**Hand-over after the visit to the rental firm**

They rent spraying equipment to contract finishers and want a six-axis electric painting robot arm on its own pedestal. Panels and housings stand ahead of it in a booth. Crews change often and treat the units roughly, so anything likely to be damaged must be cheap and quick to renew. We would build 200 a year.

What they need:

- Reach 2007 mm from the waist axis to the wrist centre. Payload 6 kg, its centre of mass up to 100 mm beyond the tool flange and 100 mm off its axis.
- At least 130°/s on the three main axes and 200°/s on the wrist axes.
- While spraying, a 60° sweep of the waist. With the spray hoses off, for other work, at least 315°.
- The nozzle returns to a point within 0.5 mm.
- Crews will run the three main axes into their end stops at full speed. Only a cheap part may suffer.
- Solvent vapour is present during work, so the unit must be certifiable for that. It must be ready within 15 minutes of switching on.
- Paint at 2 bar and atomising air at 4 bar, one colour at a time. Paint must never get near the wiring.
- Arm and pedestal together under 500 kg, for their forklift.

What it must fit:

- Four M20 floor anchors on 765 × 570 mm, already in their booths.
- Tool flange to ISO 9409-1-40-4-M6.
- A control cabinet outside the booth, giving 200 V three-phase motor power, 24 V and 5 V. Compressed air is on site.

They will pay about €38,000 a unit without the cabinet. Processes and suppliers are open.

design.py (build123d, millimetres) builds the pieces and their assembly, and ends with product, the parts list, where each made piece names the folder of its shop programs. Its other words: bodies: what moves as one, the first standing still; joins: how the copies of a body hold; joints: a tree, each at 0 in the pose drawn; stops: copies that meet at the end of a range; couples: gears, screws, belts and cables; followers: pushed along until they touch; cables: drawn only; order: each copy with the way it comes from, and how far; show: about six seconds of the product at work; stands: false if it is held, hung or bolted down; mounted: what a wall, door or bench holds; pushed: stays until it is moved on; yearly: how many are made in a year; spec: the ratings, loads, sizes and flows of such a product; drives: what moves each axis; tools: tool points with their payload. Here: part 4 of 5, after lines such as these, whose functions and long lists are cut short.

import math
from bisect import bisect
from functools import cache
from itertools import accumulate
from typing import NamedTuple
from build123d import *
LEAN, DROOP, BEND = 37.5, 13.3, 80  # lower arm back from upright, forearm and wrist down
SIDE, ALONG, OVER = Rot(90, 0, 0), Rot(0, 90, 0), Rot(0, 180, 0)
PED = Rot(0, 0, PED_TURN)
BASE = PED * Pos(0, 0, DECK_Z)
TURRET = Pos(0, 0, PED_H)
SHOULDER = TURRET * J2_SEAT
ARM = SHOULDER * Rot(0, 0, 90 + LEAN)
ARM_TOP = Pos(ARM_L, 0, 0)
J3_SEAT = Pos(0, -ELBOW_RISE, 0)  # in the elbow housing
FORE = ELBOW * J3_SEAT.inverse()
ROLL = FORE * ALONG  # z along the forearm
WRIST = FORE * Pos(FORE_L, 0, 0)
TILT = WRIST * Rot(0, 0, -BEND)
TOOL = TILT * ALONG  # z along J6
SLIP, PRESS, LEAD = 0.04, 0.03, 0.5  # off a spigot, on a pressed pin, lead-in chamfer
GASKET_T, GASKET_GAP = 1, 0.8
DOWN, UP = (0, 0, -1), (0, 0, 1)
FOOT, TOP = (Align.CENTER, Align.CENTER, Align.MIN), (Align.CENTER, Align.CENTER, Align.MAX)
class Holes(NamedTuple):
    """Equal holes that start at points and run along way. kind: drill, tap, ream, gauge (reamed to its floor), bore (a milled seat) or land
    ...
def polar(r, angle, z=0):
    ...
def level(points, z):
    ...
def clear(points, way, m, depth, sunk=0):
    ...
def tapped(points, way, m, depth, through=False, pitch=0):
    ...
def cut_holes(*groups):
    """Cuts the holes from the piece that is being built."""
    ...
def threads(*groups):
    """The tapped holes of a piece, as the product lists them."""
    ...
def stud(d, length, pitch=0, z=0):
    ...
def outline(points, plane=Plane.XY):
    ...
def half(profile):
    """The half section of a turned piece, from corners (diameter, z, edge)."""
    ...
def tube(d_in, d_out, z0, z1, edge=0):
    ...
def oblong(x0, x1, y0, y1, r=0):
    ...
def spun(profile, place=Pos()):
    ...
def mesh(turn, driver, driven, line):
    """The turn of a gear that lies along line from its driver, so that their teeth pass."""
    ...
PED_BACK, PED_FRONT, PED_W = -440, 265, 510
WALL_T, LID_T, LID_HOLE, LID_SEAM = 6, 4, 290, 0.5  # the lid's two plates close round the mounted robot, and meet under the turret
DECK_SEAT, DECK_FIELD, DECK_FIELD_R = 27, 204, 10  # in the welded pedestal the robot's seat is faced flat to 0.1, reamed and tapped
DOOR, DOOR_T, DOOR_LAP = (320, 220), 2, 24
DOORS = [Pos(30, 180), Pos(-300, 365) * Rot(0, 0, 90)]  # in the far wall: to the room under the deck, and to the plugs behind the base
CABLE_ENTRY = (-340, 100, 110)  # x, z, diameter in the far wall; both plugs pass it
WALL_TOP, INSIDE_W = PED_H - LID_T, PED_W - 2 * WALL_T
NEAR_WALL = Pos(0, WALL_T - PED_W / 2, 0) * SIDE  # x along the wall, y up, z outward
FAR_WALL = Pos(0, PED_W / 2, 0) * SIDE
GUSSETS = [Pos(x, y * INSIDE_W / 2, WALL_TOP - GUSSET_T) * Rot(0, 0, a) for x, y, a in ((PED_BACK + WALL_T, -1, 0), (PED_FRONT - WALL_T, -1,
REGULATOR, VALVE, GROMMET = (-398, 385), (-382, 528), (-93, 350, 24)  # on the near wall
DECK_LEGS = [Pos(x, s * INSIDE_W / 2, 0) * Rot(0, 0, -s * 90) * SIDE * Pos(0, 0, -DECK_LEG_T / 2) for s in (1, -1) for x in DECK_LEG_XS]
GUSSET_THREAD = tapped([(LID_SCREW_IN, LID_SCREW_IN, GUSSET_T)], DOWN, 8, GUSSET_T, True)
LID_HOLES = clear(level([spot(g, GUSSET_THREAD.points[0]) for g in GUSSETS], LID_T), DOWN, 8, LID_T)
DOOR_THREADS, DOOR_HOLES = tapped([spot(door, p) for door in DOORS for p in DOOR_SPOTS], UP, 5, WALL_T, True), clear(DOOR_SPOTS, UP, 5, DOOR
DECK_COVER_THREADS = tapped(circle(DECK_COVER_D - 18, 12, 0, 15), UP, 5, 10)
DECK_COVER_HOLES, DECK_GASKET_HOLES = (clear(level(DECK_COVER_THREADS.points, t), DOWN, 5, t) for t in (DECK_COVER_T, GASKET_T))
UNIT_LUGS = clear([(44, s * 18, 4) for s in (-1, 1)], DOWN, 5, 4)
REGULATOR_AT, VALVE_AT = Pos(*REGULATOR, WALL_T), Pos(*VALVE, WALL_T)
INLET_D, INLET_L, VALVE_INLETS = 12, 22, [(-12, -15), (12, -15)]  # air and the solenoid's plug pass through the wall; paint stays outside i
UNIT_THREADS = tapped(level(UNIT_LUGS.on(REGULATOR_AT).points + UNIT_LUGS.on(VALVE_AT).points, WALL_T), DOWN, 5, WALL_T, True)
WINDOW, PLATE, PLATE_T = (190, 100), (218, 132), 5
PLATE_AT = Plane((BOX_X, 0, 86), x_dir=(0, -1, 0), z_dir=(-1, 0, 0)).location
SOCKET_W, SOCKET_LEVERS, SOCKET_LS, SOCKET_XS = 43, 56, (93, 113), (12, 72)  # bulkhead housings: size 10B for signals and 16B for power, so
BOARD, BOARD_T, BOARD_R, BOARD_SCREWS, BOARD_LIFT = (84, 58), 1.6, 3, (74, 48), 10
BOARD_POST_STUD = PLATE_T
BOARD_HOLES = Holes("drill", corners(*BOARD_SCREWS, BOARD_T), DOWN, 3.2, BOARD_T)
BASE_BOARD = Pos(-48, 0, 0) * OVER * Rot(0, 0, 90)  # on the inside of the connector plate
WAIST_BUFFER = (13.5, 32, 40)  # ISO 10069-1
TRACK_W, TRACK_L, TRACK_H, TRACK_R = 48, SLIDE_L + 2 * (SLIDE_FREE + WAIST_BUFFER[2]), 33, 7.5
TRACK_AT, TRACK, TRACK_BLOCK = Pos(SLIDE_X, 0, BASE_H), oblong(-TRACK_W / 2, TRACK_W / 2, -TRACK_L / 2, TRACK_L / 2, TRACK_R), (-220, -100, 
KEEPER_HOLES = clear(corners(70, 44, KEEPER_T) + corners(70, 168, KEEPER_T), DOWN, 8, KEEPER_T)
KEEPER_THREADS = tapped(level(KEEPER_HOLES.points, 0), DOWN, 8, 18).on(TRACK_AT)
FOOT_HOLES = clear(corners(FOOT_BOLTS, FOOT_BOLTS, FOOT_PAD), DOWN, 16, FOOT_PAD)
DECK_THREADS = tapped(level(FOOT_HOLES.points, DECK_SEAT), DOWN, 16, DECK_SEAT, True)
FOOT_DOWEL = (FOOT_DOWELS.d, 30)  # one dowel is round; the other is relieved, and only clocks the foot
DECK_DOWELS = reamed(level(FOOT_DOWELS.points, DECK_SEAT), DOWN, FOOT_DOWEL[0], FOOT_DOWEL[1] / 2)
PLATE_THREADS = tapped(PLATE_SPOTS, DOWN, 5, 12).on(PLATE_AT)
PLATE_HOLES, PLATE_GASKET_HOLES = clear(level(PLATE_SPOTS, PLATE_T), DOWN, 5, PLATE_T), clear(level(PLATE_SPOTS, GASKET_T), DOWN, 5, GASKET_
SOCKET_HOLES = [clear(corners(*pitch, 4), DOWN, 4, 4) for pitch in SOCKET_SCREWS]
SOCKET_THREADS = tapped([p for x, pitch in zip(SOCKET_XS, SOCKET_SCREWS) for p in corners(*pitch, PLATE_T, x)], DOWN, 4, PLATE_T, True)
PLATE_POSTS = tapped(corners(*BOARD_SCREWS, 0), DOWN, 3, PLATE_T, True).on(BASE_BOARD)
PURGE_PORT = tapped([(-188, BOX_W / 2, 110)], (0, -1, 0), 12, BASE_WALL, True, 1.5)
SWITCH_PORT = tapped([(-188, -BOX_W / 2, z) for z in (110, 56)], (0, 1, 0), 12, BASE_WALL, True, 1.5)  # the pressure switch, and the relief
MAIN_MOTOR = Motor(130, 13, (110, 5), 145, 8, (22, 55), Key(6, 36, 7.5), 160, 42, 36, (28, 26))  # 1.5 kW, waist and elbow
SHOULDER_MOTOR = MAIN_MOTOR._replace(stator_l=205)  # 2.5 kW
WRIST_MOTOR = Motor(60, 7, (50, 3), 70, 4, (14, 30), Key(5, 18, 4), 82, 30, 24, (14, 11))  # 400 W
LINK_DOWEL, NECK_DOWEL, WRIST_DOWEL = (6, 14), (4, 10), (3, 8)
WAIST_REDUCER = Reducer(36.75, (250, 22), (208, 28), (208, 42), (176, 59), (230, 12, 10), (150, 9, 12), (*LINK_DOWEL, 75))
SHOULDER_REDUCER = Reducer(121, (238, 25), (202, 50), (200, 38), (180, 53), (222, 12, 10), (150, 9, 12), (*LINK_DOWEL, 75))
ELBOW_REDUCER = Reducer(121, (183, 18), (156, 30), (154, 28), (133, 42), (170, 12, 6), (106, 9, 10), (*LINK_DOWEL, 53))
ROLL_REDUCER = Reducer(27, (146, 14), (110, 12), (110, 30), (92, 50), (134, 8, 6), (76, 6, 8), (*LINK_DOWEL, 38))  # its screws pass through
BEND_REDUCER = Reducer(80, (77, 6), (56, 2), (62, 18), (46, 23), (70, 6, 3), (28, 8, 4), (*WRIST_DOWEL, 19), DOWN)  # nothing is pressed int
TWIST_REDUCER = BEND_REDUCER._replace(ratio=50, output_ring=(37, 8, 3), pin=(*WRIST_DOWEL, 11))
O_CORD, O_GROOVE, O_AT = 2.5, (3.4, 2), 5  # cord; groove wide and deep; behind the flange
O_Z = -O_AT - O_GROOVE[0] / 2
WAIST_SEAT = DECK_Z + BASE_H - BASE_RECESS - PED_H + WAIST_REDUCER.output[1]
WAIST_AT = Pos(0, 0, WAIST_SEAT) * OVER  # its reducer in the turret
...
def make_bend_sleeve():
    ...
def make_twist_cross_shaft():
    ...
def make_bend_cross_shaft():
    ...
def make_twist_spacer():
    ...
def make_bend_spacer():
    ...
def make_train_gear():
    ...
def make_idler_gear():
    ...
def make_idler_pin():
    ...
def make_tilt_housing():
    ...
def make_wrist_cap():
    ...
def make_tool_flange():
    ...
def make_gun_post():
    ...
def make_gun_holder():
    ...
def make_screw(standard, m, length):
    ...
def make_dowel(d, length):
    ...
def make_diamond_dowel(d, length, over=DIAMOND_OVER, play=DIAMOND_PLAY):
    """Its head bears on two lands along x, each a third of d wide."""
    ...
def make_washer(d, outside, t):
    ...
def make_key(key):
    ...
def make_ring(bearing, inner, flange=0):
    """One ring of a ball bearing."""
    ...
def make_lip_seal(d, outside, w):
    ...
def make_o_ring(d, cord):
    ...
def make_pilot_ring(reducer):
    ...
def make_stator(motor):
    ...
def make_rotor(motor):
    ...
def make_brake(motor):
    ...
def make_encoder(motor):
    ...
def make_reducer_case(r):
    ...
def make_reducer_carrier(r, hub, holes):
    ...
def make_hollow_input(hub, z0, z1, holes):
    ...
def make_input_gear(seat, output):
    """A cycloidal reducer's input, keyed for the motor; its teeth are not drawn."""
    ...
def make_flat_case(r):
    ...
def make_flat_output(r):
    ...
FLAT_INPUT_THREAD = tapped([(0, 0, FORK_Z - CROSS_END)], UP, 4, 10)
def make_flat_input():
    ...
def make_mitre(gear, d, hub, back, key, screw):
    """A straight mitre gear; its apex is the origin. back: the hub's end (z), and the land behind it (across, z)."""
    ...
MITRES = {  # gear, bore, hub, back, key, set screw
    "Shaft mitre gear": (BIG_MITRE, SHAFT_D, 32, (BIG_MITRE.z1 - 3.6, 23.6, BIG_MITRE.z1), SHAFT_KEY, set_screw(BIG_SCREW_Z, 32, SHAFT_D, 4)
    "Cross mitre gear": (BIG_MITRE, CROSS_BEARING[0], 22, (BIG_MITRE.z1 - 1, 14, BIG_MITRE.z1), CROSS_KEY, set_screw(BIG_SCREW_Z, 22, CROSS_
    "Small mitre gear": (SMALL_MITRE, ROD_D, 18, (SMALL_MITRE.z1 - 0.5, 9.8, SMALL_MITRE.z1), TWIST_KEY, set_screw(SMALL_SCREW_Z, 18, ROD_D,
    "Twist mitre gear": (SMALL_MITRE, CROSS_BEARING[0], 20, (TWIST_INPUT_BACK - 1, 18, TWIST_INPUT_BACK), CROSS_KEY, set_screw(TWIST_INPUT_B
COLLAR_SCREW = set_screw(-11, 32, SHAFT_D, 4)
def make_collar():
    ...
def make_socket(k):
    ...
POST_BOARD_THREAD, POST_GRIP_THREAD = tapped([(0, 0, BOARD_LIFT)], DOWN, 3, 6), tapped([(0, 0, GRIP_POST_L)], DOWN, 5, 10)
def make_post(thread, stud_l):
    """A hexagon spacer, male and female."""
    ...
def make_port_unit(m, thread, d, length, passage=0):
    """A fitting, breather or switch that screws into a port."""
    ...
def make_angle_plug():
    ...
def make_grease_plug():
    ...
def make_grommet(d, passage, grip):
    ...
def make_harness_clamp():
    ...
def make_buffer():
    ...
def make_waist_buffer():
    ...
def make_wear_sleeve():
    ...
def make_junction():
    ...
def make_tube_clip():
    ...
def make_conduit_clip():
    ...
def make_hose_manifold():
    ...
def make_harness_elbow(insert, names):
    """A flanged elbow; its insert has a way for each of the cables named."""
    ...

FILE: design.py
def make_conduit_fitting(k):
    barrel, d = FITTING_BARRELS[k], FITTING_DS[k]
    with BuildPart() as p:
        add(spun([(0, -FITTING_L / 2), (d, -FITTING_L / 2, 3), (d, FITTING_L / 2, 3), (0, FITTING_L / 2)], barrel))
        extrude(outline(oblong(-16, 16, -7, 7, 3)), barrel.position.Z - 10)
        extrude(outline(oblong(-17, 17, -9, 41, 5)), FITTING_T)
        add(spun(tube(0, FITTING_BORE, -FITTING_L, FITTING_L), barrel), mode=Mode.SUBTRACT)
        cut_holes(FITTING_HOLES)
    return p.part


def make_strap(r0, r1, apart, width, t):
    """A band round two things that lie so far apart along x."""
    angle = math.degrees(math.acos((r0 - r1) / apart))

    def loop(more):
        a, b = ([Vector(*polar(r + more, s * angle)) + Vector(x, 0) for s in (1, -1)] for r, x in ((r0, 0), (r1, apart)))
        return Wire([Edge.make_three_point_arc(a[0], (-r0 - more, 0), a[1]), Edge.make_line(a[1], b[1]), Edge.make_three_point_arc(b[1], (apart + r1 + more, 0), b[0]), Edge.make_line(b[0], a[0])])
    with BuildPart() as p:
        extrude(Face(loop(t), [loop(0)]), width, UP)
    return p.part


def make_hose_eye():
    with BuildPart() as p:
        revolve(half([(0, -EYE_STUD), (10, -EYE_STUD, LEAD), (10, 0), (25, 0), (25, 4), (16, 8), (0, 8)]), Axis.Z)
        with Locations(Pos(0, 0, EYE_H) * SIDE):
            Torus(17.5, 5)
    return p.part


def unit_bracket():
    extrude(outline(oblong(-20, 54, -28, 28, 5)), 4)
    cut_holes(UNIT_LUGS)


def make_regulator():
    with BuildPart() as p:
        unit_bracket()
        add(spun([(0, -58), (64, -58, 3), (64, -4), (62, -3), (64, -2), (64, 48, -6), (26, 54), (26, 90), (14, 90), (14, 103), (0, 103)], Pos(0, 0, 35) * Rot(-90, 0, 0)))
        add(spun(tube(0, 14, -58, 42, 1), Pos(0, -39, 35) * ALONG))  # inlet and outlet
    return p.part


def make_gauge():
    return turned([(0, 0), (12, 0), (12, 10), (42, 10, 2), (42, 30, 1), (37, 30), (37, 28), (0, 28)])


def make_gauge_dial():
    with BuildPart() as p:
        Cylinder(18.5, 1, align=FOOT)
        with Locations((0, 0, 1)), PolarLocations(15, 11, -45, 297):
            Box(4, 0.8, 0.6, mode=Mode.SUBTRACT)
        with Locations(Pos(0, 0, 1) * Rot(0, 0, 130)):
            Box(14, 1.2, 0.6, align=(Align.MIN, Align.CENTER, Align.MIN))
    return p.part


VALVE_PORT = tapped([(27, -22, 32)], (-1, 0, 0), 12, 10, False, 1.5)


def make_valve_block():
    with BuildPart() as p:
        unit_bracket()
        with Locations(VALVE_INLETS):
            Cylinder(INLET_D / 2, INLET_L, align=TOP)
        extrude(outline(oblong(-27, 27, -40, 8, 3), Plane.XY.offset(2)), 50)
        with Locations([(x, 7, 28) for x in (-13, 13)]):
            Box(23, 30, 34, align=(Align.CENTER, Align.MIN, Align.CENTER))
        cut_holes(VALVE_PORT)
    return p.part


COUPLING_L = 16
COUPLING_HOLE = clear([(0, 0, COUPLING_L)], DOWN, 5, COUPLING_L, 6)
COUPLING_AT = Pos(0, HOLDER[3], 0) * Rot(-90, 0, 0)


def make_loom_coupling():
    with BuildPart() as p:
        extrude(outline(oblong(-11, 11, -HOLDER[1] / 2, HOLDER[1] / 2, 5)), COUPLING_L)
        with Locations([(0, s * PORT_Z, 0) for s in (-1, 1)]):
            Cylinder(PORT_RINGS[0] / 2 + PORT_CORD + 0.3, PORT_RECESS, align=FOOT, mode=Mode.SUBTRACT)
            Cylinder(PASSAGE_D / 2 - 0.05, 4 * PORT_RECESS)
            Cylinder(PORT_D / 2, 2 * COUPLING_L, mode=Mode.SUBTRACT)
        cut_holes(COUPLING_HOLE)
    return p.part


def make_gun():
    with BuildPart() as p:
        revolve(half([(0, 0), (GUN_D, 0, 1), (GUN_D, GUN_L - 12, 2), (GUN_D - 8, GUN_L - 8), (GUN_D - 8, GUN_L), (0, GUN_L)]), Axis.Z)
        add(spun([(0, 10), (9, 10), (9, 24), (16, 24, 1), (16, 36, 1), (0, 36)], Pos(0, 0, 12) * Rot(-90, 0, 0)))  # the fan knob
        revolve(half([(0, GUN_L), (8, GUN_L), (2.4, GUN_L + AIR_CAP_L - 6), (0, GUN_L + AIR_CAP_L - 6)]), Axis.Z)  # the nozzle
        with Locations([(s * PORT_Z, 0, 0) for s in (-1, 1)]):
            Cylinder(PORT_RINGS[1] / 2 + PORT_CORD + 0.3, PORT_RECESS, align=FOOT, mode=Mode.SUBTRACT)
        slant = lambda x, to: Holes("drill", [(x, 0, 0)], tuple((Vector(to) - Vector(x, 0, 0)).normalized()), PORT_D, (Vector(to) - Vector(x, 0, 0)).length)
        cut_holes(GUN_THREADS, slant(PORT_Z, (0, 0, GUN_L - 12)), slant(-PORT_Z, (-8, 0, GUN_L)), Holes("drill", [(0, 0, GUN_L - 14)], UP, NOZZLE_D, AIR_CAP_L + 8))
    return p.part


def make_air_cap():
    with BuildPart() as p:
        revolve(half([(GUN_D - 8, -7), (GUN_D + 2, -7, 1), (GUN_D + 2, AIR_CAP_L - 10, 3), (18, AIR_CAP_L - 6), (5, AIR_CAP_L - 6), (9, 10), (GUN_D - 8, 3)]), Axis.Z)
        add([spun([(0, AIR_CAP_L - 12), (10, AIR_CAP_L - 12), (5, AIR_CAP_L + 4, 1), (0, AIR_CAP_L + 4)], Pos(0, y, 0)) for y in (-11, 11)])
    return p.part


# ================================================================ where everything stands
J3 = FORE * J3_SEAT
DECK_ON = BASE * Pos(0, 0, -DECK_SEAT)
FOOT_DOWELS_ON = [DECK_ON * at for at in DECK_DOWELS.places(DECK_DOWELS.depth)]
DECK_COVER_ON = BASE * OVER * Pos(0, 0, GASKET_GAP)
TRACK_ON = BASE * TRACK_AT
DOORS_ON = [PED * FAR_WALL * door * Pos(0, 0, -DOOR_T) for door in DOORS]
PLATE_ON = BASE * PLATE_AT * Pos(0, 0, GASKET_GAP)
BOARD_SEATS = [PLATE_ON * BASE_BOARD, FORE * ELBOW_BOARD]
SOCKETS = [PLATE_ON * Pos(x, 0, PLATE_T) for x in SOCKET_XS]
WAIST_IN, SHOULDER_IN, ELBOW_IN, ROLL_IN = TURRET * WAIST_AT, SHOULDER * SHOULDER_AT, J3 * ELBOW_AT, ROLL * ROLL_AT
WAIST_OUT = PED * WAIST_IN
WAIST_STATOR, WAIST_ROTOR = TURRET * WAIST_MOTOR_AT * Rot(0, 0, 90), TURRET * Pos(WAIST_MOTOR_X, 0, 0) * Rot(0, 0, WAIST_PINION_TURN)
MOTORS = dict(waist=WAIST_STATOR, shoulder=SHOULDER * MAIN_MOTOR_AT * Rot(0, 0, 180), elbow=J3 * MAIN_MOTOR_AT * Rot(0, 0, 180), **{name: ROLL * seat for name, (seat, _) in DRIVES.items()})
PINION_AT = {name: ROLL * rotor * Pos(0, 0, -WRIST_MOTOR_X) for name, (_, rotor) in DRIVES.items()}
STOPS = [ARM * s.seat.places()[0] for s in STOP_KINDS]
CLIPS = [TURRET * TURRET_CLIP, *(ARM * c for c in ARM_CLIPS)]
HOSE_TAILS = [CLIPS[0] * at for at in MANIFOLD_PORTS.places()]
PORTALS_ON = [ARM * at for at in PORTALS]
HARNESS_CLAMPS = [TURRET * Pos(0, 0, DOME_CROWN), PLATE_ON * GRIP_POSTS_AT * Pos(0, 0, GRIP_POST_L)]
TIES = [FORE * BRACKET_PAD * Plane(TIED_AT + (x - TIE[0] / 2, 0, 0), x_dir=TIE_HOOK - TIED_AT, z_dir=(1, 0, 0)).location for x, *_ in TIE_HOLES.points]
FITTINGS = [TURRET * TURRET_FITTING, ROLL * NOSE_FITTING]
SHAFT, ROD = ROLL * Rot(0, 0, BEND_TURN), ROLL * Rot(0, 0, TWIST_TURN)
SHAFT_APEX, ROD_APEX = (s * Pos(0, 0, APEX) * OVER for s in (SHAFT, ROD))
TWIST_ROOT, TWIST_HUB, BEND_ROOT, BEND_HUB = WRIST * CROSS, WRIST, WRIST * CROSS * OVER, WRIST * OVER  # the four ends of the two gear trains
IDLERS = [WRIST * IDLER, WRIST * IDLER * OVER]
TWIST_INPUT = TOOL * Rot(0, 0, 180 / SMALL_MITRE.teeth - BEND)
WRIST_COVERS = [WRIST * c * Pos(0, 0, GASKET_GAP) for c in CHEEKS]
HOLDER_ON = TILT * HOLD
GUN = HOLDER_ON * GUN_AT
UNITS = [PED * NEAR_WALL * at for at in (REGULATOR_AT, VALVE_AT)]
GAUGE = UNITS[0] * Pos(0, 74, 48)
REAR = Plane((0, 0, 0), x_dir=(0, -1, 0), z_dir=(-1, 0, 0)).location  # on the cover's back, x down
ANGLE_PLUGS = [FORE * Pos(p) * REAR for p in COVER_GLANDS.points]
SWITCHES = [BASE * SWITCH_PORT.places()[0], FORE * COVER_SWITCH.places(COVER_WALL)[0] * OVER]
GREASE_PORTS = [(TURRET, TURRET_TOP["grease"]), (BASE, DRAIN_PORT), (TURRET, TURRET_RINGS["grease"]), *((FORE, HOUSING_THREADS[k]) for k in ("grease", "fill", "drain")),
                *((WRIST, h) for h in FORK_PORTS), *((at, WRIST_COVER_PORTS) for at in WRIST_COVERS), *((TILT, h) for h in TILT_PORTS)]
GREASE = [at * q for at, h in GREASE_PORTS for q in h.places()]
LINK_DOWELS = [at * r.dowel.place for at, r in ((WAIST_OUT, WAIST_REDUCER), (ARM * SHOULDER_AT, SHOULDER_REDUCER), (ARM * ARM_TOP * ELBOW_AT, ELBOW_REDUCER), (ROLL_IN, ROLL_REDUCER))]
WRIST_DOWELS = [TILT * BEND_AT * BEND_REDUCER.dowel.place, TOOL * TWIST_AT * TWIST_OUTPUT_TURN * TWIST_REDUCER.dowel.place]
CROSS_BEARINGS = [at * Pos(0, 0, z) for at, inner in ((TWIST_ROOT, SLEEVE_IN), (TWIST_HUB, SLEEVE_IN), (BEND_ROOT, BIG_SLEEVE_IN)) for z in (inner, TRAIN_HUB - CROSS_BEARING[2])]
SHAFT_BEARINGS = [ROLL * Pos(0, 0, z) for z in (NECK_SHOULDER, NECK_SHOULDER + SHAFT_BEARING[2], ROLL_WHEEL.z0)] + [TOOL * Pos(0, 0, MITRE_BEARING_X)]
PINION_BEARING_AT = FORE * ROLL_DRIVE * Pos(0, 0, PINION_BEARING_Z)

ROD_BEARINGS = [ROLL * Pos(0, 0, SHAFT_ENDS[1] + ROD_FLANGE) * OVER, ROLL * Pos(0, 0, TWIST_HUB_END)]
TILT_BEARING_AT = WRIST * Pos(0, 0, SLEEVE_LIP - TILT_BEARING[2])
COLLAR = SHAFT * Pos(0, 0, NECK_SHOULDER)


class Screws(NamedTuple):
    standard: str
    m: int
    length: float
    places: list


def seated(holes, *frames, sink=0):
    return [f * q for f in frames for q in holes.places(sink)]


def caps(m, length, holes, *frames):
    return Screws("ISO4762", m, length, seated(holes, *frames))


def buttons(m, length, holes, *frames):
    return Screws("ISO7380", m, length, seated(holes, *frames))


def grubs(length, *seats):
    """Set screws, each with its tip on the shaft: (thread, the shaft's face from the axis, frames)."""
    return Screws("ISO4026", seats[0][0].d, length, [q for h, r, *frames in seats for q in seated(h, *frames, sink=-h.points[0][1] - r - length)])


SCREWS = {  # socket screws of class 12.9; all are set in medium threadlocker, which also seals the threads that run through a wall
    "Lid screw": buttons(8, 12, LID_HOLES, PED * Pos(0, 0, WALL_TOP)),
    "Door screw": buttons(5, 8, DOOR_HOLES, *DOORS_ON),
    "Unit screw": caps(5, 10, UNIT_LUGS, *UNITS),
    "Foot bolt": Screws("ISO4017", 16, 50, seated(FOOT_HOLES, BASE)),
    "Deck cover screw": caps(5, 10, DECK_COVER_HOLES, DECK_COVER_ON),
    "Earth screw": Screws("captive", 5, 8, seated(BASE_EARTH, BASE) + seated(TURRET_TOP["earth"], TURRET) + seated(ARM_EARTH, ARM) + seated(HOUSING_THREADS["earth"], FORE) + seated(GUN_EARTH, ARM)),
    "Plate screw": caps(5, 16, PLATE_HOLES, PLATE_ON),
    "Socket screw": Screws("ISO4762", 4, 8, [q for holes, at in zip(SOCKET_HOLES, SOCKETS) for q in seated(holes, at)]),
    "Board screw": caps(3, 6, BOARD_HOLES, *(s * Pos(0, 0, BOARD_LIFT) for s in BOARD_SEATS)),
    "Tube screw": caps(5, 16, TUBE_HOLES, BASE * Pos(0, 0, BASE_UNDER)),
    "Waist output screw": caps(12, 50, BASE_CARRIER_HOLES, BASE),
    "Waist case screw": caps(10, 40, WAIST_REDUCER.holes, WAIST_IN),
    "Waist wheel screw": caps(5, 16, WAIST_WHEEL_HOLES, TURRET),
    "Waist set screw": grubs(6, (WAIST_PINION_SCREW, MAIN_MOTOR.shaft[0] / 2, WAIST_ROTOR)),
    "Stop screw": Screws("ISO4762", 12, 140, [STOPS[0] * Pos(0, 0, STOP_L - STOP_HEAD[1])]),
    "Elbow stop screw": Screws("ISO4762", 12, 110, [STOPS[1] * Pos(0, 0, STOP_L - STOP_HEAD[1])]),
    "Keeper screw": buttons(8, 25, KEEPER_HOLES, TRACK_ON),
    "Motor screw": caps(8, 25, MAIN_MOTOR.holes, MOTORS["waist"], MOTORS["shoulder"], MOTORS["elbow"]),
    "Harness screw": caps(5, 12, GRIP_HOLES, *HARNESS_CLAMPS),
    "Harness elbow screw": caps(5, 16, PORTAL_HOLES, *PORTALS_ON),
    "Guard screw": caps(8, 16, GUARD_HOLES, TURRET),
    "Clip screw": caps(6, 12, CLIP_HOLE, *CLIPS),
    "Fitting screw": caps(6, 16, FITTING_HOLES, *FITTINGS),
    "Shoulder case screw": caps(10, 45, SHOULDER_REDUCER.holes, SHOULDER_IN),
    "Shoulder output screw": Screws("ISO4762", 12, 45, seated(ARM_BOLTS["shoulder"], ARM, sink=-OUTPUT_WASHERS["shoulder"][2])),
    "Elbow output screw": Screws("ISO4762", 10, 40, seated(ARM_BOLTS["elbow"], ARM, sink=-OUTPUT_WASHERS["elbow"][2])),
    "Cap screw": Screws("ISO7380", 5, 10, seated(cap_holes(SHOULDER_CAP), ARM * SHOULDER_CAP_AT) + seated(cap_holes(ELBOW_CAP), ARM * ELBOW_CAP_AT)),
    "Clamp plate screw": buttons(5, 10, CLAMP_HOLES, ARM * LOWER_PLATE, ARM * UPPER_PLATE),
    "Elbow case screw": caps(6, 35, ELBOW_REDUCER.holes, ELBOW_IN),
    "Wrist motor screw": caps(4, 16, WRIST_MOTOR.holes, *(MOTORS[name] for name in DRIVES)),
    "Cover screw": caps(6, 25, COVER_HOLES, FORE),
    "Bracket screw": caps(5, 12, BRACKET_HOLES, FORE * BRACKET_PAD),
    "Junction screw": caps(4, 20, JUNCTION_HOLES, FORE * JUNCTION_AT),
    "Nose screw": caps(6, 90, NOSE_HOLES, ROLL),
    "Roll wheel screw": caps(4, 40, ROLL_WHEEL_HOLES, ROLL),
    "Pinion set screw": grubs(5, (PINION_SCREW, WRIST_MOTOR.shaft[0] / 2, *PINION_AT.values())),
    "Forearm screw": caps(8, 80, ROLL_OUTPUT_HOLES, ROLL_IN),
    "Neck screw": caps(5, 20, NECK_HOLES, ROLL),
    "Hub set screw": grubs(6, (BEND_WHEEL_SCREW, SHAFT_D / 2, SHAFT), (COLLAR_SCREW, SHAFT_D / 2, COLLAR), (MITRES["Shaft mitre gear"][-1], SHAFT_D / 2, SHAFT_APEX), (MITRES["Cross mitre gear"][-1], CROSS_BEARING[0] / 2, BEND_ROOT)),
    "Small set screw": grubs(5, (TWIST_WHEEL_SCREW, ROD_FLAT, ROD), (MITRES["Small mitre gear"][-1], ROD_FLAT, ROD_APEX, TWIST_ROOT, TWIST_HUB), (MITRES["Twist mitre gear"][-1], CROSS_BEARING[0] / 2, TWIST_INPUT)),
    "Washer screw": Screws("captive", 4, 8, [at * Pos(0, 0, TRAIN.z1) for at in (TWIST_ROOT, TWIST_HUB, BEND_ROOT, BEND_HUB)] + [at * Pos(0, 0, IDLER_TOP) for at in IDLERS] + seated(NECK_KEEPERS, ROLL)),
    "Fork bolt": caps(6, 80, FORK_BOLTS, WRIST),
    "Trunnion screw": caps(3, 20, TRUNNION_HOLES, TWIST_ROOT, TILT),
    "Sleeve screw": caps(3, 12, BEND_SLEEVE_HOLES, BEND_ROOT),
    "Bend case screw": caps(3, 12, clear(BEND_REDUCER.case_spots(-BEND_REDUCER.flange[1]), UP, 3, 0), WRIST * BEND_AT),
    "Bend output screw": caps(4, 16, TILT_HOLES["output"], TILT),
    "Wrist cover screw": caps(4, 25, WRIST_COVER_HOLES, *WRIST_COVERS),
    "Wrist cap screw": caps(3, 45, WRIST_CAP_HOLES, TOOL),
    "Flange screw": caps(3, 12, TOOL_SCREWS, TOOL),
    "Post screw": caps(6, 16, POST_HOLES, TOOL),
    "Holder screw": caps(8, 35, HOLDER_SCREW, HOLDER_ON),
    "Gun screw": caps(5, 30, GUN_HOLES, HOLDER_ON),
    "Coupling screw": caps(5, 20, COUPLING_HOLE, HOLDER_ON * COUPLING_AT),
}


def screws(name):
    return each(make_screw(*SCREWS[name][:3]), SCREWS[name].places)


def each(piece, places):
    return [place * piece for place in places]


if __name__ == "__main__":
    WRIST_MOTORS, BIG_MOTORS = [MOTORS[name] for name in DRIVES], [MOTORS["waist"], MOTORS["elbow"]]
    assembly = Compound(children=[
        PED * make_floor_plate(),  # Floor plate-1
        PED * NEAR_WALL * make_near_wall(),  # Near wall-1
        PED * FAR_WALL * make_far_wall(),  # Far wall-1
        *each(make_end_wall(), [PED * Pos(x, 0, 0) * Rot(0, 0, 90) * SIDE for x in (PED_BACK, PED_FRONT - WALL_T)]),  # End wall
        *each(make_deck_leg(), [PED * at for at in DECK_LEGS]),  # Deck leg
        DECK_ON * make_deck(),  # Deck-1
        BASE * OVER * make_deck_gasket(),  # Deck gasket-1
        DECK_COVER_ON * make_deck_cover(),  # Deck cover-1
        *each(make_gusset(), [PED * g for g in GUSSETS]),  # Gusset
        PED * Pos(0, 0, WALL_TOP) * make_lid(),  # Lid-1
        PED * Pos(0, 0, WALL_TOP) * make_front_lid(),  # Front lid-1
        *each(make_door(), DOORS_ON),  # Door
        PED * FAR_WALL * Pos(CABLE_ENTRY[:2]) * OVER * make_grommet(CABLE_ENTRY[2], CABLE_ENTRY[2] - 10, WALL_T),  # Entry grommet-1
        PED * NEAR_WALL * Pos(*GROMMET[:2], WALL_T) * make_grommet(GROMMET[2], 0, WALL_T),  # Blanking plug-1
        UNITS[0] * make_regulator(),  # Regulator-1
        GAUGE * make_gauge(),  # Gauge-1
        GAUGE * Pos(0, 0, 28) * make_gauge_dial(),  # Gauge dial-1
        UNITS[1] * make_valve_block(),  # Valve block-1
        UNITS[1] * VALVE_PORT.places()[0] * make_port_unit(12, 8, 11, 42, 5),  # Air fitting-1
        BASE * make_base(),  # Base-1
        FOOT_DOWELS_ON[0] * make_dowel(*FOOT_DOWEL),  # Foot dowel-1
        FOOT_DOWELS_ON[1] * make_diamond_dowel(*FOOT_DOWEL, PRESS, 0),  # Diamond dowel-1
        BASE * PLATE_AT * make_connector_gasket(),  # Connector gasket-1
        PLATE_ON * make_connector_plate(),  # Connector plate-1
        SOCKETS[0] * make_socket(0),  # Signal socket-1
        SOCKETS[1] * make_socket(1),  # Power socket-1
        *each(make_post(POST_GRIP_THREAD, GRIP_POST_STUD), seated(PLATE_GRIP_POSTS, PLATE_ON)),  # Harness post
        *each(make_post(POST_BOARD_THREAD, BOARD_POST_STUD), [s * Pos(p) for s in BOARD_SEATS for p in level(BOARD_HOLES.points, 0)]),  # Board post
        *each(make_encoder_board(), [s * Pos(0, 0, BOARD_LIFT) for s in BOARD_SEATS]),  # Encoder board
        BASE * PURGE_PORT.places()[0] * make_port_unit(12, 10, 40, 60, 6),  # Purge inlet-1
        *each(make_port_unit(12, 10, 30, 52), SWITCHES),  # Pressure switch
        BASE * SWITCH_PORT.places()[1] * make_port_unit(12, 10, 24, 32, 8),  # Relief valve-1
        TRACK_ON * make_stop_slide(),  # Stop slide-1
        TRACK_ON * make_stop_keeper(),  # Stop keeper-1
        *each(make_waist_buffer(), [TRACK_ON * Pos(0, s * TRACK_L / 2, WAIST_BUFFER[1] / 2 - TRACK_H) * Rot(s * 90, 0, 0) for s in (-1, 1)]),  # Waist buffer
        BASE * Pos(0, 0, BASE_UNDER) * make_cable_tube(),  # Cable tube-1
        STOPS[0] * make_stop_sleeve(),  # Stop sleeve-1
        STOPS[1] * make_elbow_stop_sleeve(),  # Elbow stop sleeve-1
        *each(make_buffer(), STOPS),  # Buffer
        WAIST_IN * make_reducer_case(WAIST_REDUCER),  # Waist reducer case-1
        WAIST_OUT * make_reducer_carrier(WAIST_REDUCER, WAIST_HUB[0], WAIST_REDUCER.output_threads),  # Waist reducer carrier-1
        WAIST_IN * make_hollow_input(WAIST_HUB, WAIST_SEAT - WAIST_HUB_TOP, 20, WAIST_HUB_THREADS),  # Waist reducer input-1
        WAIST_IN * Pos(0, 0, O_Z) * make_pilot_ring(WAIST_REDUCER),  # Waist O-ring-1
        TURRET * make_waist_wheel(),  # Waist wheel-1
        WAIST_ROTOR * make_waist_pinion(),  # Waist pinion-1
        TURRET * make_turret(),  # Turret-1
        TURRET * Pos(0, 0, DOME_ROOM[1]) * make_lip_seal(*WAIST_SEAL),  # Waist seal-1
        *each(make_harness_clamp(), HARNESS_CLAMPS),  # Harness clamp
        TURRET * make_motor_guard(),  # Motor guard-1
        *each(make_grease_plug(), GREASE),  # Grease plug
        *each(make_diamond_dowel(*LINK_DOWEL), LINK_DOWELS),  # Link dowel
        *each(make_diamond_dowel(*NECK_DOWEL), [ROLL * pin.place for pin in NECK_DOWELS]),  # Neck dowel
        *each(make_diamond_dowel(*WRIST_DOWEL), WRIST_DOWELS),  # Wrist dowel
        *each(make_stator(MAIN_MOTOR), BIG_MOTORS),  # Main stator
        *each(make_rotor(MAIN_MOTOR), [WAIST_ROTOR * Pos(0, 0, DOME_TOP) * OVER, J3 * MAIN_MOTOR_AT]),  # Main rotor
        *each(make_brake(MAIN_MOTOR), BIG_MOTORS),  # Main brake
        *each(make_encoder(MAIN_MOTOR), BIG_MOTORS),  # Main encoder
        MOTORS["shoulder"] * make_stator(SHOULDER_MOTOR),  # Shoulder stator-1
        SHOULDER * MAIN_MOTOR_AT * make_rotor(SHOULDER_MOTOR),  # Shoulder rotor-1
        MOTORS["shoulder"] * make_brake(SHOULDER_MOTOR),  # Shoulder brake-1
        MOTORS["shoulder"] * make_encoder(SHOULDER_MOTOR),  # Shoulder encoder-1
        SHOULDER_IN * make_reducer_case(SHOULDER_REDUCER),  # Shoulder reducer case-1
        ARM * SHOULDER_AT * make_reducer_carrier(SHOULDER_REDUCER, 38, SHOULDER_REDUCER.output_threads),  # Shoulder reducer carrier-1
        SHOULDER * make_input_gear(SHOULDER_SEAT, SHOULDER_OUT),  # Shoulder reducer input-1
        SHOULDER_IN * Pos(0, 0, O_Z) * make_pilot_ring(SHOULDER_REDUCER),  # Shoulder O-ring-1
        ARM * make_lower_arm(),  # Lower arm-1
        *each(make_washer(*OUTPUT_WASHERS["shoulder"]), seated(ARM_BOLTS["shoulder"], ARM)),  # Shoulder washer
        *each(make_washer(*OUTPUT_WASHERS["elbow"]), seated(ARM_BOLTS["elbow"], ARM)),  # Elbow washer
        ARM * SHOULDER_CAP_AT * make_shoulder_cap(),  # Shoulder cap-1
        ARM * ELBOW_CAP_AT * make_elbow_cap(),  # Elbow cap-1
        ARM * LOWER_PLATE * make_lower_clamp_plate(),  # Lower clamp plate-1
        ARM * UPPER_PLATE * make_upper_clamp_plate(),  # Upper clamp plate-1
        PORTALS_ON[0] * make_harness_elbow(PORTAL_INSERTS[0], TRUNK_CORES),  # Harness inlet-1
        PORTALS_ON[1] * make_harness_elbow(PORTAL_INSERTS[1], [name for name in TRUNK_CORES if name != "earth"]),  # Harness outlet-1
        CLIPS[0] * make_hose_manifold(),  # Hose manifold-1
        *each(make_port_unit(12, 8, 14, HOSE_TAIL_L, 5), HOSE_TAILS),  # Hose tail
        *each(make_conduit_clip(), CLIPS[1:]),  # Conduit clip
        FITTINGS[0] * make_conduit_fitting(0),  # Conduit inlet-1
        FITTINGS[1] * make_conduit_fitting(1),  # Conduit fitting-1
        ELBOW_IN * make_reducer_case(ELBOW_REDUCER),  # Elbow reducer case-1
        ARM * ARM_TOP * ELBOW_AT * make_reducer_carrier(ELBOW_REDUCER, 38, ELBOW_REDUCER.output_threads),  # Elbow reducer carrier-1
        J3 * make_input_gear(ELBOW_SEAT, ELBOW_OUT),  # Elbow reducer input-1
        ELBOW_IN * Pos(0, 0, O_Z) * make_pilot_ring(ELBOW_REDUCER),  # Elbow O-ring-1
        FORE * make_elbow_housing(),  # Elbow housing-1
        ROLL * Pos(0, 0, HOUSING_BACK - GASKET_T) * make_cover_gasket(),  # Cover gasket-1
        FORE * make_motor_cover(),  # Motor cover-1
        FORE * BRACKET_PAD * make_cable_bracket(),  # Cable bracket-1
        *each(make_strap(HARNESS_D / 2, BRACKET_T, (TIE_HOOK - TIED_AT).length, *TIE), TIES),  # Cable tie
        FORE * JUNCTION_AT * make_junction(),  # Power terminals-1
        *each(make_tube_clip(), [FORE * at for at in TUBE_CLIPS]),  # Tube clip
        *each(make_angle_plug(), ANGLE_PLUGS),  # Angle gland
        FORE * COVER_VENT.places()[0] * make_port_unit(16, 8, 32, 30, 8),  # Purge vent-1
        *each(make_stator(WRIST_MOTOR), WRIST_MOTORS),  # Wrist stator
        *each(make_rotor(WRIST_MOTOR), [ROLL * rotor for _, rotor in DRIVES.values()]),  # Wrist rotor
        *each(make_brake(WRIST_MOTOR), WRIST_MOTORS),  # Wrist brake
        *each(make_encoder(WRIST_MOTOR), WRIST_MOTORS),  # Wrist encoder
        PINION_AT["roll"] * make_roll_pinion(),  # Roll pinion-1
        PINION_BEARING_AT * make_ring(PINION_BEARING, True),  # Pinion bearing inner-1
        PINION_BEARING_AT * make_ring(PINION_BEARING, False),  # Pinion bearing outer-1
        PINION_AT["bend"] * make_bend_pinion(),  # Bend pinion-1
        PINION_AT["twist"] * make_twist_pinion(),  # Twist pinion-1
        ROLL * make_roll_wheel(),  # Roll wheel-1
        SHAFT * make_bend_wheel(),  # Bend wheel-1
        ROD * make_twist_wheel(),  # Twist wheel-1
        ROLL_IN * make_reducer_case(ROLL_REDUCER),  # Roll reducer case-1
        ROLL_IN * make_reducer_carrier(ROLL_REDUCER, FORE_SPIGOTS[0], ROLL_OUTPUT_HOLES),  # Roll reducer output-1
        ROLL_IN * make_hollow_input(ROLL_HUB, ROLL_HUB_END - HOUSING_FRONT, 44, ROLL_HUB_THREADS),  # Roll reducer input-1
        ROLL_IN * Pos(0, 0, O_Z) * make_pilot_ring(ROLL_REDUCER),  # Roll O-ring-1
        ROLL * make_nose(),  # Nose-1
        ROLL * Pos(0, 0, NOSE_END - ROLL_SEAL[2]) * make_lip_seal(WEAR_D, *ROLL_SEAL[1:]),  # Roll seal-1
        ROLL * make_forearm(),  # Forearm-1
        ROLL * make_wear_sleeve(),  # Wear sleeve-1
        ROLL * Pos(0, 0, STRAP_Z) * Rot(0, 0, STRAP_TURN) * make_strap(FORE_DS[0] / 2, LOOM_D + 2, FORE_DS[0] / 2 + LOOM_D, STRAP_W, STRAP_T),  # Root strap-1
        ROLL * Pos(EYE_THREAD.points[0]) * Rot(-90, 0, 0) * make_hose_eye(),  # Hose eye-1
        ROLL * make_wrist_neck(),  # Wrist neck-1
        SHAFT * make_bend_shaft(),  # Bend shaft-1
        COLLAR * make_collar(),  # Shaft collar-1
        *each(make_key(SHAFT_KEY), [SHAFT * Pos(0, 0, z) for z in SHAFT_KEYS]),  # Shaft key
        *each(make_ring(SHAFT_BEARING, True), SHAFT_BEARINGS),  # Shaft bearing inner
        *each(make_ring(SHAFT_BEARING, False), SHAFT_BEARINGS),  # Shaft bearing outer
        ROLL * Pos(0, 0, ROOT_Z) * make_ring(ROOT_BEARING, True),  # Root bearing inner-1
        ROLL * Pos(0, 0, ROOT_Z) * make_ring(ROOT_BEARING, False),  # Root bearing outer-1
        ROD * make_twist_shaft(),  # Twist shaft-1

        *each(make_guide_bush(), [ROD * Pos(0, 0, z) for z in BUSH_ZS]),  # Guide bush
        *each(make_ring(ROD_BEARING, True), ROD_BEARINGS),  # Rod bearing inner
        *each(make_ring(ROD_BEARING, False, ROD_FLANGE), ROD_BEARINGS),  # Rod bearing outer
        SHAFT_APEX * make_mitre(*MITRES["Shaft mitre gear"]),  # Shaft mitre gear-1
        BEND_ROOT * make_mitre(*MITRES["Cross mitre gear"]),  # Cross mitre gear-1
        *each(make_mitre(*MITRES["Small mitre gear"]), [ROD_APEX, TWIST_ROOT, TWIST_HUB]),  # Small mitre gear
        TWIST_INPUT * make_mitre(*MITRES["Twist mitre gear"]),  # Twist mitre gear-1
        WRIST * make_fork(),  # Fork-1
        *each(make_trunnion(), [TWIST_ROOT, TILT]),  # Trunnion
        BEND_ROOT * make_bend_sleeve(),  # Bend sleeve-1
        *each(make_twist_cross_shaft(), [TWIST_ROOT, TWIST_HUB]),  # Twist cross shaft
        BEND_ROOT * make_bend_cross_shaft(),  # Bend cross shaft-1
        *each(make_twist_spacer(), [TWIST_ROOT, TWIST_HUB]),  # Twist spacer
        BEND_ROOT * make_bend_spacer(),  # Bend spacer-1
        *each(make_ring(CROSS_BEARING, True), CROSS_BEARINGS),  # Cross bearing inner
        *each(make_ring(CROSS_BEARING, False), CROSS_BEARINGS),  # Cross bearing outer
        *each(make_key(CROSS_KEY), [*(at * Pos(0, 0, CROSS_KEY_Z) for at in (TWIST_ROOT, TWIST_HUB, BEND_ROOT)), BEND_ROOT * Pos(0, 0, BIG_KEY_Z)]),  # Cross key
        *each(make_key(TWIST_KEY), [*(ROD * Pos(0, 0, z) for z in ROD_KEYS), *(at * Pos(0, 0, SMALL_KEY_Z) for at in (TWIST_ROOT, TWIST_HUB))]),  # Twist key
        *each(make_train_gear(), [TWIST_ROOT, TWIST_HUB, BEND_ROOT, BEND_HUB]),  # Train gear
        *each(make_idler_pin(), IDLERS),  # Idler pin
        *each(make_idler_gear(), [at * Rot(0, 0, mesh(0, TRAIN, TRAIN, 0)) for at in IDLERS]),  # Idler gear
        *each(make_ring(IDLER_BEARING, True), [at * Pos(0, 0, IDLER_Z) for at in IDLERS]),  # Idler bearing inner
        *each(make_ring(IDLER_BEARING, False), [at * Pos(0, 0, IDLER_Z) for at in IDLERS]),  # Idler bearing outer
        *each(make_wrist_gasket(), [WRIST * c for c in CHEEKS]),  # Wrist gasket
        *each(make_wrist_cover(), WRIST_COVERS),  # Wrist cover
        WRIST * BEND_AT * make_flat_case(BEND_REDUCER),  # Bend reducer case-1
        TILT * BEND_AT * make_flat_output(BEND_REDUCER),  # Bend reducer output-1
        WRIST * BEND_AT * make_flat_input(),  # Bend reducer input-1
        TILT * make_tilt_housing(),  # Tilt housing-1
        TILT * Pos(0, 0, -TILT_Z) * make_lip_seal(*BEND_SEAL),  # Bend seal-1
        TILT_BEARING_AT * make_ring(TILT_BEARING, True),  # Tilt bearing inner-1
        TILT_BEARING_AT * make_ring(TILT_BEARING, False),  # Tilt bearing outer-1
        TOOL * TWIST_AT * make_flat_case(TWIST_REDUCER),  # Twist reducer case-1
        TOOL * TWIST_AT * TWIST_OUTPUT_TURN * make_flat_output(TWIST_REDUCER),  # Twist reducer output-1
        TWIST_INPUT * TWIST_AT * make_flat_input(),  # Twist reducer input-1
        TOOL * make_wrist_cap(),  # Wrist cap-1
        TOOL * Pos(0, 0, CAP_END - TWIST_SEAL[2]) * make_lip_seal(*TWIST_SEAL),  # Twist seal-1
        TOOL * make_tool_flange(),  # Tool flange-1
        TOOL * TOOL_DOWEL.place * make_diamond_dowel(*LINK_DOWEL),  # Tool dowel-1
        TOOL * make_gun_post(),  # Gun post-1
        TOOL * HOLDER_DOWEL.place * make_diamond_dowel(*WRIST_DOWEL),  # Holder dowel-1
        HOLDER_ON * make_gun_holder(),  # Gun holder-1
        HOLDER_ON * COUPLING_AT * make_loom_coupling(),  # Loom coupling-1
        *each(make_o_ring(PORT_RINGS[0], PORT_CORD), [HOLDER_ON * COUPLING_AT * Pos(0, s * PORT_Z, PORT_RECESS / 2) for s in (-1, 1)]),  # Coupling O-ring
        *each(make_o_ring(PORT_RINGS[1], PORT_CORD), [GUN * Pos(s * PORT_Z, 0, PORT_RECESS / 2) for s in (-1, 1)]),  # Gun O-ring
        GUN * make_gun(),  # Gun-1
        GUN * Pos(0, 0, GUN_L) * make_air_cap(),  # Air cap-1
        *screws("Lid screw"),  # Lid screw
        *screws("Door screw"),  # Door screw
        *screws("Unit screw"),  # Unit screw
        *screws("Foot bolt"),  # Foot bolt
        *screws("Deck cover screw"),  # Deck cover screw
        *screws("Earth screw"),  # Earth screw
        *screws("Plate screw"),  # Plate screw
        *screws("Socket screw"),  # Socket screw
        *screws("Board screw"),  # Board screw
        *screws("Tube screw"),  # Tube screw
        *screws("Waist output screw"),  # Waist output screw
        *screws("Waist case screw"),  # Waist case screw
        *screws("Waist wheel screw"),  # Waist wheel screw
        *screws("Waist set screw"),  # Waist set screw
        *screws("Stop screw"),  # Stop screw
        *screws("Elbow stop screw"),  # Elbow stop screw
        *screws("Keeper screw"),  # Keeper screw
        *screws("Motor screw"),  # Motor screw
        *screws("Harness screw"),  # Harness screw
        *screws("Harness elbow screw"),  # Harness elbow screw
        *screws("Guard screw"),  # Guard screw
        *screws("Clip screw"),  # Clip screw
        *screws("Fitting screw"),  # Fitting screw
        *screws("Shoulder case screw"),  # Shoulder case screw
        *screws("Shoulder output screw"),  # Shoulder output screw
        *screws("Elbow output screw"),  # Elbow output screw
        *screws("Cap screw"),  # Cap screw
        *screws("Clamp plate screw"),  # Clamp plate screw
        *screws("Elbow case screw"),  # Elbow case screw
        *screws("Wrist motor screw"),  # Wrist motor screw
        *screws("Cover screw"),  # Cover screw
        *screws("Bracket screw"),  # Bracket screw
        *screws("Junction screw"),  # Junction screw
        *screws("Nose screw"),  # Nose screw
        *screws("Roll wheel screw"),  # Roll wheel screw
        *screws("Pinion set screw"),  # Pinion set screw
        *screws("Forearm screw"),  # Forearm screw
        *screws("Neck screw"),  # Neck screw
        *screws("Hub set screw"),  # Hub set screw
        *screws("Small set screw"),  # Small set screw
        *screws("Washer screw"),  # Washer screw
        *screws("Fork bolt"),  # Fork bolt
        *screws("Trunnion screw"),  # Trunnion screw
        *screws("Sleeve screw"),  # Sleeve screw
        *screws("Bend case screw"),  # Bend case screw
        *screws("Bend output screw"),  # Bend output screw
        *screws("Wrist cover screw"),  # Wrist cover screw
        *screws("Wrist cap screw"),  # Wrist cap screw
        *screws("Flange screw"),  # Flange screw
        *screws("Post screw"),  # Post screw
        *screws("Holder screw"),  # Holder screw
        *screws("Gun screw"),  # Gun screw
        *screws("Coupling screw"),  # Coupling screw
    ])

# ================================================================ the product
BLUE, BLACK, STEEL, BRIGHT = "#1a5fd8 paint", "black paint", "blackened steel", "steel"
S235, C45, GEAR_STEEL, ALLOY, ALU, CAST_ALU, FKM = "mild steel S235", "steel C45", "case-hardening steel 16MnCr5", "alloy steel 42CrMo4", "aluminium 6061-T6", "aluminium A356", "rubber FKM"  # the 42CrMo4 is bought tempered; the A356 castings come from the foundry in T6


def made(material, finish, *holes):
    return {"material": material, "finish": finish, "threads": threads(*holes)}


def tapped_of(*tables):
    return [h for table in tables for h in table.values() if h.kind == "tap"]


def bought(name, finish, grams, material="steel", thread=()):
    return {"bought": name, "finish": finish, "material": material, "grams": grams, "threads": list(thread)}


def motor_parts(prefix, name, grams):
    parts = (("stator", BLACK), ("rotor", BRIGHT), ("brake", BLACK), ("encoder", "#26202a plastic"))
    return {f"{prefix} {part}": bought(name, finish, g) for (part, finish), g in zip(parts, grams)}


def reducer_parts(prefix, name, output, grams, output_threads=(), input_threads=()):
    parts = (("case", STEEL, ()), (output, BRIGHT, output_threads), ("input", BRIGHT, input_threads))
    return {f"{prefix} reducer {part}": bought(name, finish, g, thread=threads(*holes)) for (part, finish, holes), g in zip(parts, grams)}


def rings(prefix, name, grams=None):
    return {f"{prefix} bearing {ring}": bought(name, BRIGHT, grams[k]) if grams else {"bought": name} for k, ring in enumerate(("inner", "outer"))}


MADE = {
    "Floor plate": made(S235, BLUE), "Near wall": made(S235, BLUE, UNIT_THREADS), "Far wall": made(S235, BLUE, DOOR_THREADS), "End wall": made(S235, BLUE),
    "Deck": made(S235, BLUE, DECK_THREADS), "Gusset": made(S235, BLUE, GUSSET_THREAD), "Lid": made(S235, BLUE), "Door": made(S235, BLUE),
    "Base": made("cast iron", BLUE, DECK_COVER_THREADS, TUBE_THREADS, BASE_EARTH, PLATE_THREADS, KEEPER_THREADS, PURGE_PORT, SWITCH_PORT, DRAIN_PORT),
    "Connector plate": made(S235, "zinc steel", SOCKET_THREADS, PLATE_POSTS, PLATE_GRIP_POSTS), "Connector gasket": made(FKM, "black rubber"), "Encoder board": made("FR4", "green plastic"),
    "Cable tube": made(C45, STEEL), "Stop sleeve": made(ALLOY, STEEL), "Waist wheel": made(GEAR_STEEL, BRIGHT), "Waist pinion": made(GEAR_STEEL, BRIGHT, WAIST_PINION_SCREW),
    "Turret": made("ductile iron", BLUE, *tapped_of(TURRET_TOP, TURRET_RINGS)), "Motor guard": made(S235, BLUE),
    "Lower arm": made(CAST_ALU, BLUE, ARM_EARTH, GUN_EARTH, *PORTAL_THREADS, *(s.thread for s in STOP_KINDS), *tapped_of(ARM_THREADS)), "Shoulder cap": made(S235, BLUE), "Elbow cap": made(S235, BLUE),
    "Lower clamp plate": made(S235, BLACK), "Upper clamp plate": made(S235, BLACK),
    "Elbow housing": made(CAST_ALU, BLUE, *tapped_of(HOUSING_THREADS)), "Motor cover": made(CAST_ALU, BLUE, COVER_GLANDS, COVER_VENT, COVER_SWITCH, BRACKET_THREADS),
    "Cover gasket": made(FKM, "black rubber"), "Cable bracket": made(S235, BLUE), "Nose": made(ALU, BLUE, NOSE_THREADS),
    **{f"{name} pinion": made(GEAR_STEEL, BRIGHT, PINION_SCREW) for name in ("Roll", "Bend", "Twist")},
    "Roll wheel": made(GEAR_STEEL, BRIGHT), "Bend wheel": made(GEAR_STEEL, BRIGHT, BEND_WHEEL_SCREW), "Twist wheel": made(GEAR_STEEL, BRIGHT, TWIST_WHEEL_SCREW),
    "Forearm": made(CAST_ALU, BLUE, FOREARM_REAR, FOREARM_FRONT, EYE_THREAD), "Wrist neck": made(ALU, BLUE, NECK_THREADS, NECK_KEEPERS),
    "Bend shaft": made("hardened shaft steel", BRIGHT), "Twist shaft": made("hardened shaft steel", BRIGHT), "Guide bush": made("phosphor bronze", "bronze"),
    "Fork": made(CAST_ALU, BLUE, *FORK_PORTS, *tapped_of(FORK_NEAR, FORK_FAR)), "Wrist cover": made(ALU, BLUE, WRIST_COVER_PORTS), "Wrist gasket": made(FKM, "black rubber"),
    "Trunnion": made(C45, BRIGHT), "Bend sleeve": made(C45, BRIGHT), "Twist cross shaft": made(ALLOY, BRIGHT, CROSS_THREAD), "Bend cross shaft": made(ALLOY, BRIGHT, CROSS_THREAD),
    "Train gear": made(GEAR_STEEL, BRIGHT), "Idler gear": made(GEAR_STEEL, BRIGHT), "Idler pin": made(ALLOY, BRIGHT, IDLER_THREAD),
    "Tilt housing": made(ALU, BLUE, *TILT_PORTS, *tapped_of(TILT_HOLES)), "Wrist cap": made(ALU, BLUE), "Tool flange": made(C45, "nickel", TOOL_THREADS),
    "Gun post": made(ALU, "aluminium", POST_THREAD), "Gun holder": made(ALU, "#ff4a1c paint", COUPLING_THREAD),
    "Deck cover": made("steel DC01", BLUE), "Deck gasket": made(FKM, "black rubber"),
    "Stop slide": made(ALLOY, STEEL), "Stop keeper": made(S235, "zinc steel"), "Twist spacer": made(C45, BRIGHT), "Bend spacer": made(C45, BRIGHT), "Front lid": made(S235, BLUE),
    "Deck leg": made(S235, BLUE), "Elbow stop sleeve": made(ALLOY, STEEL),
}
PAINT_REGULATOR, SPRAY_GUN = "fluid filter regulator G1/4 with gauge and wall bracket", "automatic air spray gun, 1.2 nozzle, its needle opened by the atomising air"
BOUGHT = {
    **motor_parts("Main", "AC servo motor, frame 130, 200 V, 1.5 kW, 7.2 N m at 2000 rpm, 4000 rpm at most, Ex d, with 24 V brake, thermal switch and absolute encoder", (5600, 2000, 1500, 300)),
    **motor_parts("Shoulder", "AC servo motor, frame 130, 200 V, 2.5 kW, 11.9 N m at 2000 rpm, 3000 rpm at most, Ex d, with 24 V brake, thermal switch and absolute encoder", (8000, 3000, 1700, 300)),
    **motor_parts("Wrist", "AC servo motor, frame 60, 200 V, 400 W, 1.27 N m at 3000 rpm, 5000 rpm at most, with 24 V brake, thermal switch and absolute encoder", (950, 280, 400, 70)),
    **reducer_parts("Waist", "hollow cycloidal reducer, size 100C, 36.75:1, 980 N m, with main bearings for a moment of 2450 N m, 4900 momentary", "carrier", (7500, 10900, 1100), [WAIST_REDUCER.output_threads], [WAIST_HUB_THREADS]),
    **reducer_parts("Shoulder", "cycloidal reducer, size 160N, 121:1, 1600 N m, with main bearings and input gear", "carrier", (7600, 14500, 700), [SHOULDER_REDUCER.output_threads]),
    **reducer_parts("Elbow", "cycloidal reducer, size 60N, 121:1, 600 N m, with main bearings and input gear", "carrier", (3200, 5700, 800), [ELBOW_REDUCER.output_threads]),
    **reducer_parts("Roll", "hollow cycloidal reducer, size 10C, through-bolt type, 27:1, 98 N m, with main bearings for a moment of 686 N m, 1372 momentary", "output", (1900, 2100, 600), (), [ROLL_HUB_THREADS]),
    **reducer_parts("Bend", "flat strain wave reducer, size 20, 80:1, 31 N m, with cross roller bearing and two input bearings", "output", (380, 190, 90), [BEND_REDUCER.output_threads], [FLAT_INPUT_THREAD]),
    **reducer_parts("Twist", "flat strain wave reducer, size 20, 50:1, 22 N m, with cross roller bearing and two input bearings", "output", (380, 190, 90), [TWIST_REDUCER.output_threads], [FLAT_INPUT_THREAD]),
    **{f"{name} O-ring": {"bought": f"ORING {r.pilot[0] - 2 * O_GROOVE[1]}x{O_CORD}", "material": "rubber FKM"} for name, r in (("Waist", WAIST_REDUCER), ("Shoulder", SHOULDER_REDUCER), ("Elbow", ELBOW_REDUCER), ("Roll", ROLL_REDUCER))},
    **{f"{name} O-ring": {"bought": f"ORING {d}x{PORT_CORD}", "material": "rubber FKM"} for name, d in zip(("Coupling", "Gun"), PORT_RINGS)},  # FFKM, for the paint's solvents
    **rings("Shaft", "BEARING 6804"), **rings("Root", "BEARING 6204"), **rings("Pinion", "BEARING 6805"), **rings("Cross", "BEARING 6800"), **rings("Idler", "BEARING 6900"),
    **rings("Rod", "flanged ball bearing MF148, 8 x 14 x 4", (1, 1.5)), **rings("Tilt", "ball bearing 6810-2RS with FKM seals, 50 x 65 x 7", (20, 32)),
    **{name: bought(f"mitre gear, module {g.module}, {g.teeth} teeth, bore {d}, hardened", BRIGHT, grams, thread=threads(screw)) for (name, (g, d, *_, screw)), grams in zip(MITRES.items(), (90, 110, 20, 60))},
    "Shaft collar": bought("set collar with bearing boss, bore 20", STEEL, 35, thread=threads(COLLAR_SCREW)),
    "Shaft key": bought("parallel key DIN 6885 A 4x4x10", BRIGHT, 1.2), **{name: bought("parallel key DIN 6885 A 3x3x8", BRIGHT, 0.5) for name in ("Cross key", "Twist key")},
    "Foot dowel": {"bought": "ISO2338 12x30"}, "Diamond dowel": bought("relieved locating pin 12 x 30, hardened and ground, shank r6", BRIGHT, 22),
    **{f"{name} dowel": bought(f"diamond locating pin {d} x {length}, hardened and ground, shank r6, relieved head", BRIGHT, grams)
       for name, (d, length), grams in (("Link", LINK_DOWEL, 2.6), ("Neck", NECK_DOWEL, 0.8), ("Wrist", WRIST_DOWEL, 0.4), ("Tool", LINK_DOWEL, 2.6), ("Holder", WRIST_DOWEL, 0.4))},
    "Shoulder washer": bought("hardened washer ISO 7092, 13 x 20 x 2", STEEL, 2.8), "Elbow washer": bought("hardened washer ISO 7092, 10.5 x 18 x 1.6", STEEL, 2.1),
    "Waist seal": bought("shaft seal 56 x 70 x 8", "black rubber", 15, "rubber FKM"), "Roll seal": bought("shaft seal 95 x 110 x 9", "black rubber", 32, "rubber FKM"),
    "Bend seal": bought("shaft seal 62 x 70 x 5", "black rubber", 8, FKM), "Twist seal": bought("shaft seal with dust lip, 50 x 62 x 7", "black rubber", 12, FKM),
    "Wear sleeve": bought("shaft wear sleeve for a 95 shaft, 21 wide, hardened and plunge-ground", "stainless steel", 13, "stainless steel 420"),
    "Grease plug": bought("taper screw plug DIN 906 M10x1", "zinc steel", 4, thread=stud(10, 8, 1)),
    "Buffer": bought("polyurethane buffer bush 31 x 52 x 40, 92 Shore A", "black rubber", 64, "rubber"), "Waist buffer": bought("polyurethane buffer ISO 10069-1, 32 x 13.5 x 40, 90 Shore A", "black rubber", 32, "rubber"),
    "Blanking plug": bought("blind grommet for a 24 hole", "black rubber", 6, "rubber"), "Entry grommet": bought("push-in grommet for a 110 hole", "black rubber", 24, "rubber"),
    "Harness clamp": bought("split ten-way cable gland with flange and seal", "black plastic", 70, "PA6"),
    "Harness inlet": bought("flanged 45 degree conduit elbow, 40, with O-ring and six-way sealing insert", "#8d8a86 plastic", 95, "PA6"),
    "Harness outlet": bought("flanged 45 degree cable elbow, 40, with O-ring and five-way sealing insert", "black plastic", 95, "PA6"),
    "Harness post": bought("hexagon spacer M5 x 100, male and female", "zinc steel", 48, thread=stud(5, GRIP_POST_STUD) + threads(POST_GRIP_THREAD)),
    "Cable tie": bought("cable tie, 3.6 wide", "black plastic", 1, "PA6"),
    "Power socket": bought("heavy-duty connector 16B, bulkhead socket with hood seal, vented insert and strain relief, 9 poles of 48 A, 24 of 10 A and earth, motor power and brakes", "grey paint", 290, "aluminium"),
    "Signal socket": bought("heavy-duty connector 10B, bulkhead socket with hood seal, vented insert and strain relief, 42 poles, encoders and switches", "grey paint", 190, "aluminium"),
    "Board post": bought("hexagon spacer M3 x 10, male and female", "brass", 2, "brass", stud(3, BOARD_POST_STUD) + threads(POST_BOARD_THREAD)),
    "Purge inlet": bought("spring-loaded air pressure valve, holds 8 kPa downstream, with 1 mm inlet throttle, M12x1.5, 8 mm tube", "nickel", 180, "brass", stud(12, 10, 1.5)),
    "Relief valve": bought("relief valve 12 kPa, 8 bore, M12x1.5", "brass", 60, "brass", stud(12, 10, 1.5)),
    "Air fitting": bought("hose tail M12x1.5", "brass", 35, "brass", stud(12, 8, 1.5)),
    "Pressure switch": bought("differential pressure switch, Ex d, closes above 3 kPa, 24 V, M12x1.5", "black plastic", 90, "brass", stud(12, 10, 1.5)),
    "Purge vent": bought("purge vent 4 kPa with spark arrestor and Ex m flow switch, closes above 20 l/min, 24 V, M16x1.5", "#1c4f8a paint", 70, "aluminium", stud(16, 8, 1.5)),
    "Angle gland": bought("swivel angle cable gland M20x1.5 with seal, grips 7 to 14", "black plastic", 35, "PA6", stud(GLAND_M, 9, 1.5)),
    "Power terminals": bought("two-tier terminal block, 24 ways, 400 V 20 A", "grey plastic", 60, "PA6"),
    "Conduit clip": bought("conduit clip, 40", "black plastic", 30, "PA6"), "Conduit fitting": bought("conduit end fitting with foot, 40", "black plastic", 90, "PA6"),
    "Hose manifold": bought("twin angle manifold with foot, paint and air, M12x1.5 in and push-in 8 out", "black paint", 240, "aluminium", threads(MANIFOLD_PORTS)),
    "Hose tail": bought("self-sealing quick coupling M12x1.5, for an 8 hose", "brass", 35, "brass", stud(12, 8, 1.5)),
    "Conduit inlet": bought("straight conduit end fitting with foot, 40", "#8d8a86 plastic", 90, "PA6"), "Tube clip": bought("self-adhesive clip for an 8 tube", "black plastic", 2, "PA6"),
    "Root strap": bought("hook-and-loop hose strap, 54 wide", "black fabric", 30, "fabric"), "Hose eye": bought("eye bolt DIN 580 M10", "black paint", 110, thread=stud(10, EYE_STUD)),
    "Regulator": bought(PAINT_REGULATOR, "stainless steel", 900, "stainless steel 304"), "Gauge": bought(PAINT_REGULATOR, "black paint", 60), "Gauge dial": bought(PAINT_REGULATOR, "white paint", 3, "aluminium"),
    "Valve block": bought("3/2 solenoid air valve 24 V 2 W, Ex m, with 4 bar regulator and wall bracket", "#3a3632 paint", 600, "aluminium", threads(VALVE_PORT)),
    "Loom coupling": bought("twin hose coupling, paint and air, with earth tag", "#ff4a1c paint", 30, "aluminium"),
    "Gun": bought(SPRAY_GUN, "black paint", 300, "aluminium", threads(GUN_THREADS)), "Air cap": bought(SPRAY_GUN, "brass", 90, "brass"),
    **{name: {"bought": f"{s.standard} M{s.m}x{s.length}"} for name, s in SCREWS.items()},
    "Washer screw": bought("button head screw M4x8 with captive washer", "zinc steel", 2.3, thread=stud(4, 8)),
    "Earth screw": bought("button head screw M5x8 with captive toothed washer", "zinc steel", 3.2, thread=stud(5, 8)),
}


def nos(name, *numbers):
    """Copies of a piece by their numbers; all of a kind of screw, or the only copy, if none is given."""
    return [f"{name}-{k}" for k in numbers or range(1, len(SCREWS[name].places) + 1 if name in SCREWS else 2)]


def span(name, first, last):
    return nos(name, *range(first, last + 1))


def all_of(*names):
    """Names of pieces, copies and lists of copies, as one list of copies."""
    return [c for n in names for c in (n if isinstance(n, list) else [n] if n[-1].isdigit() else nos(n))]
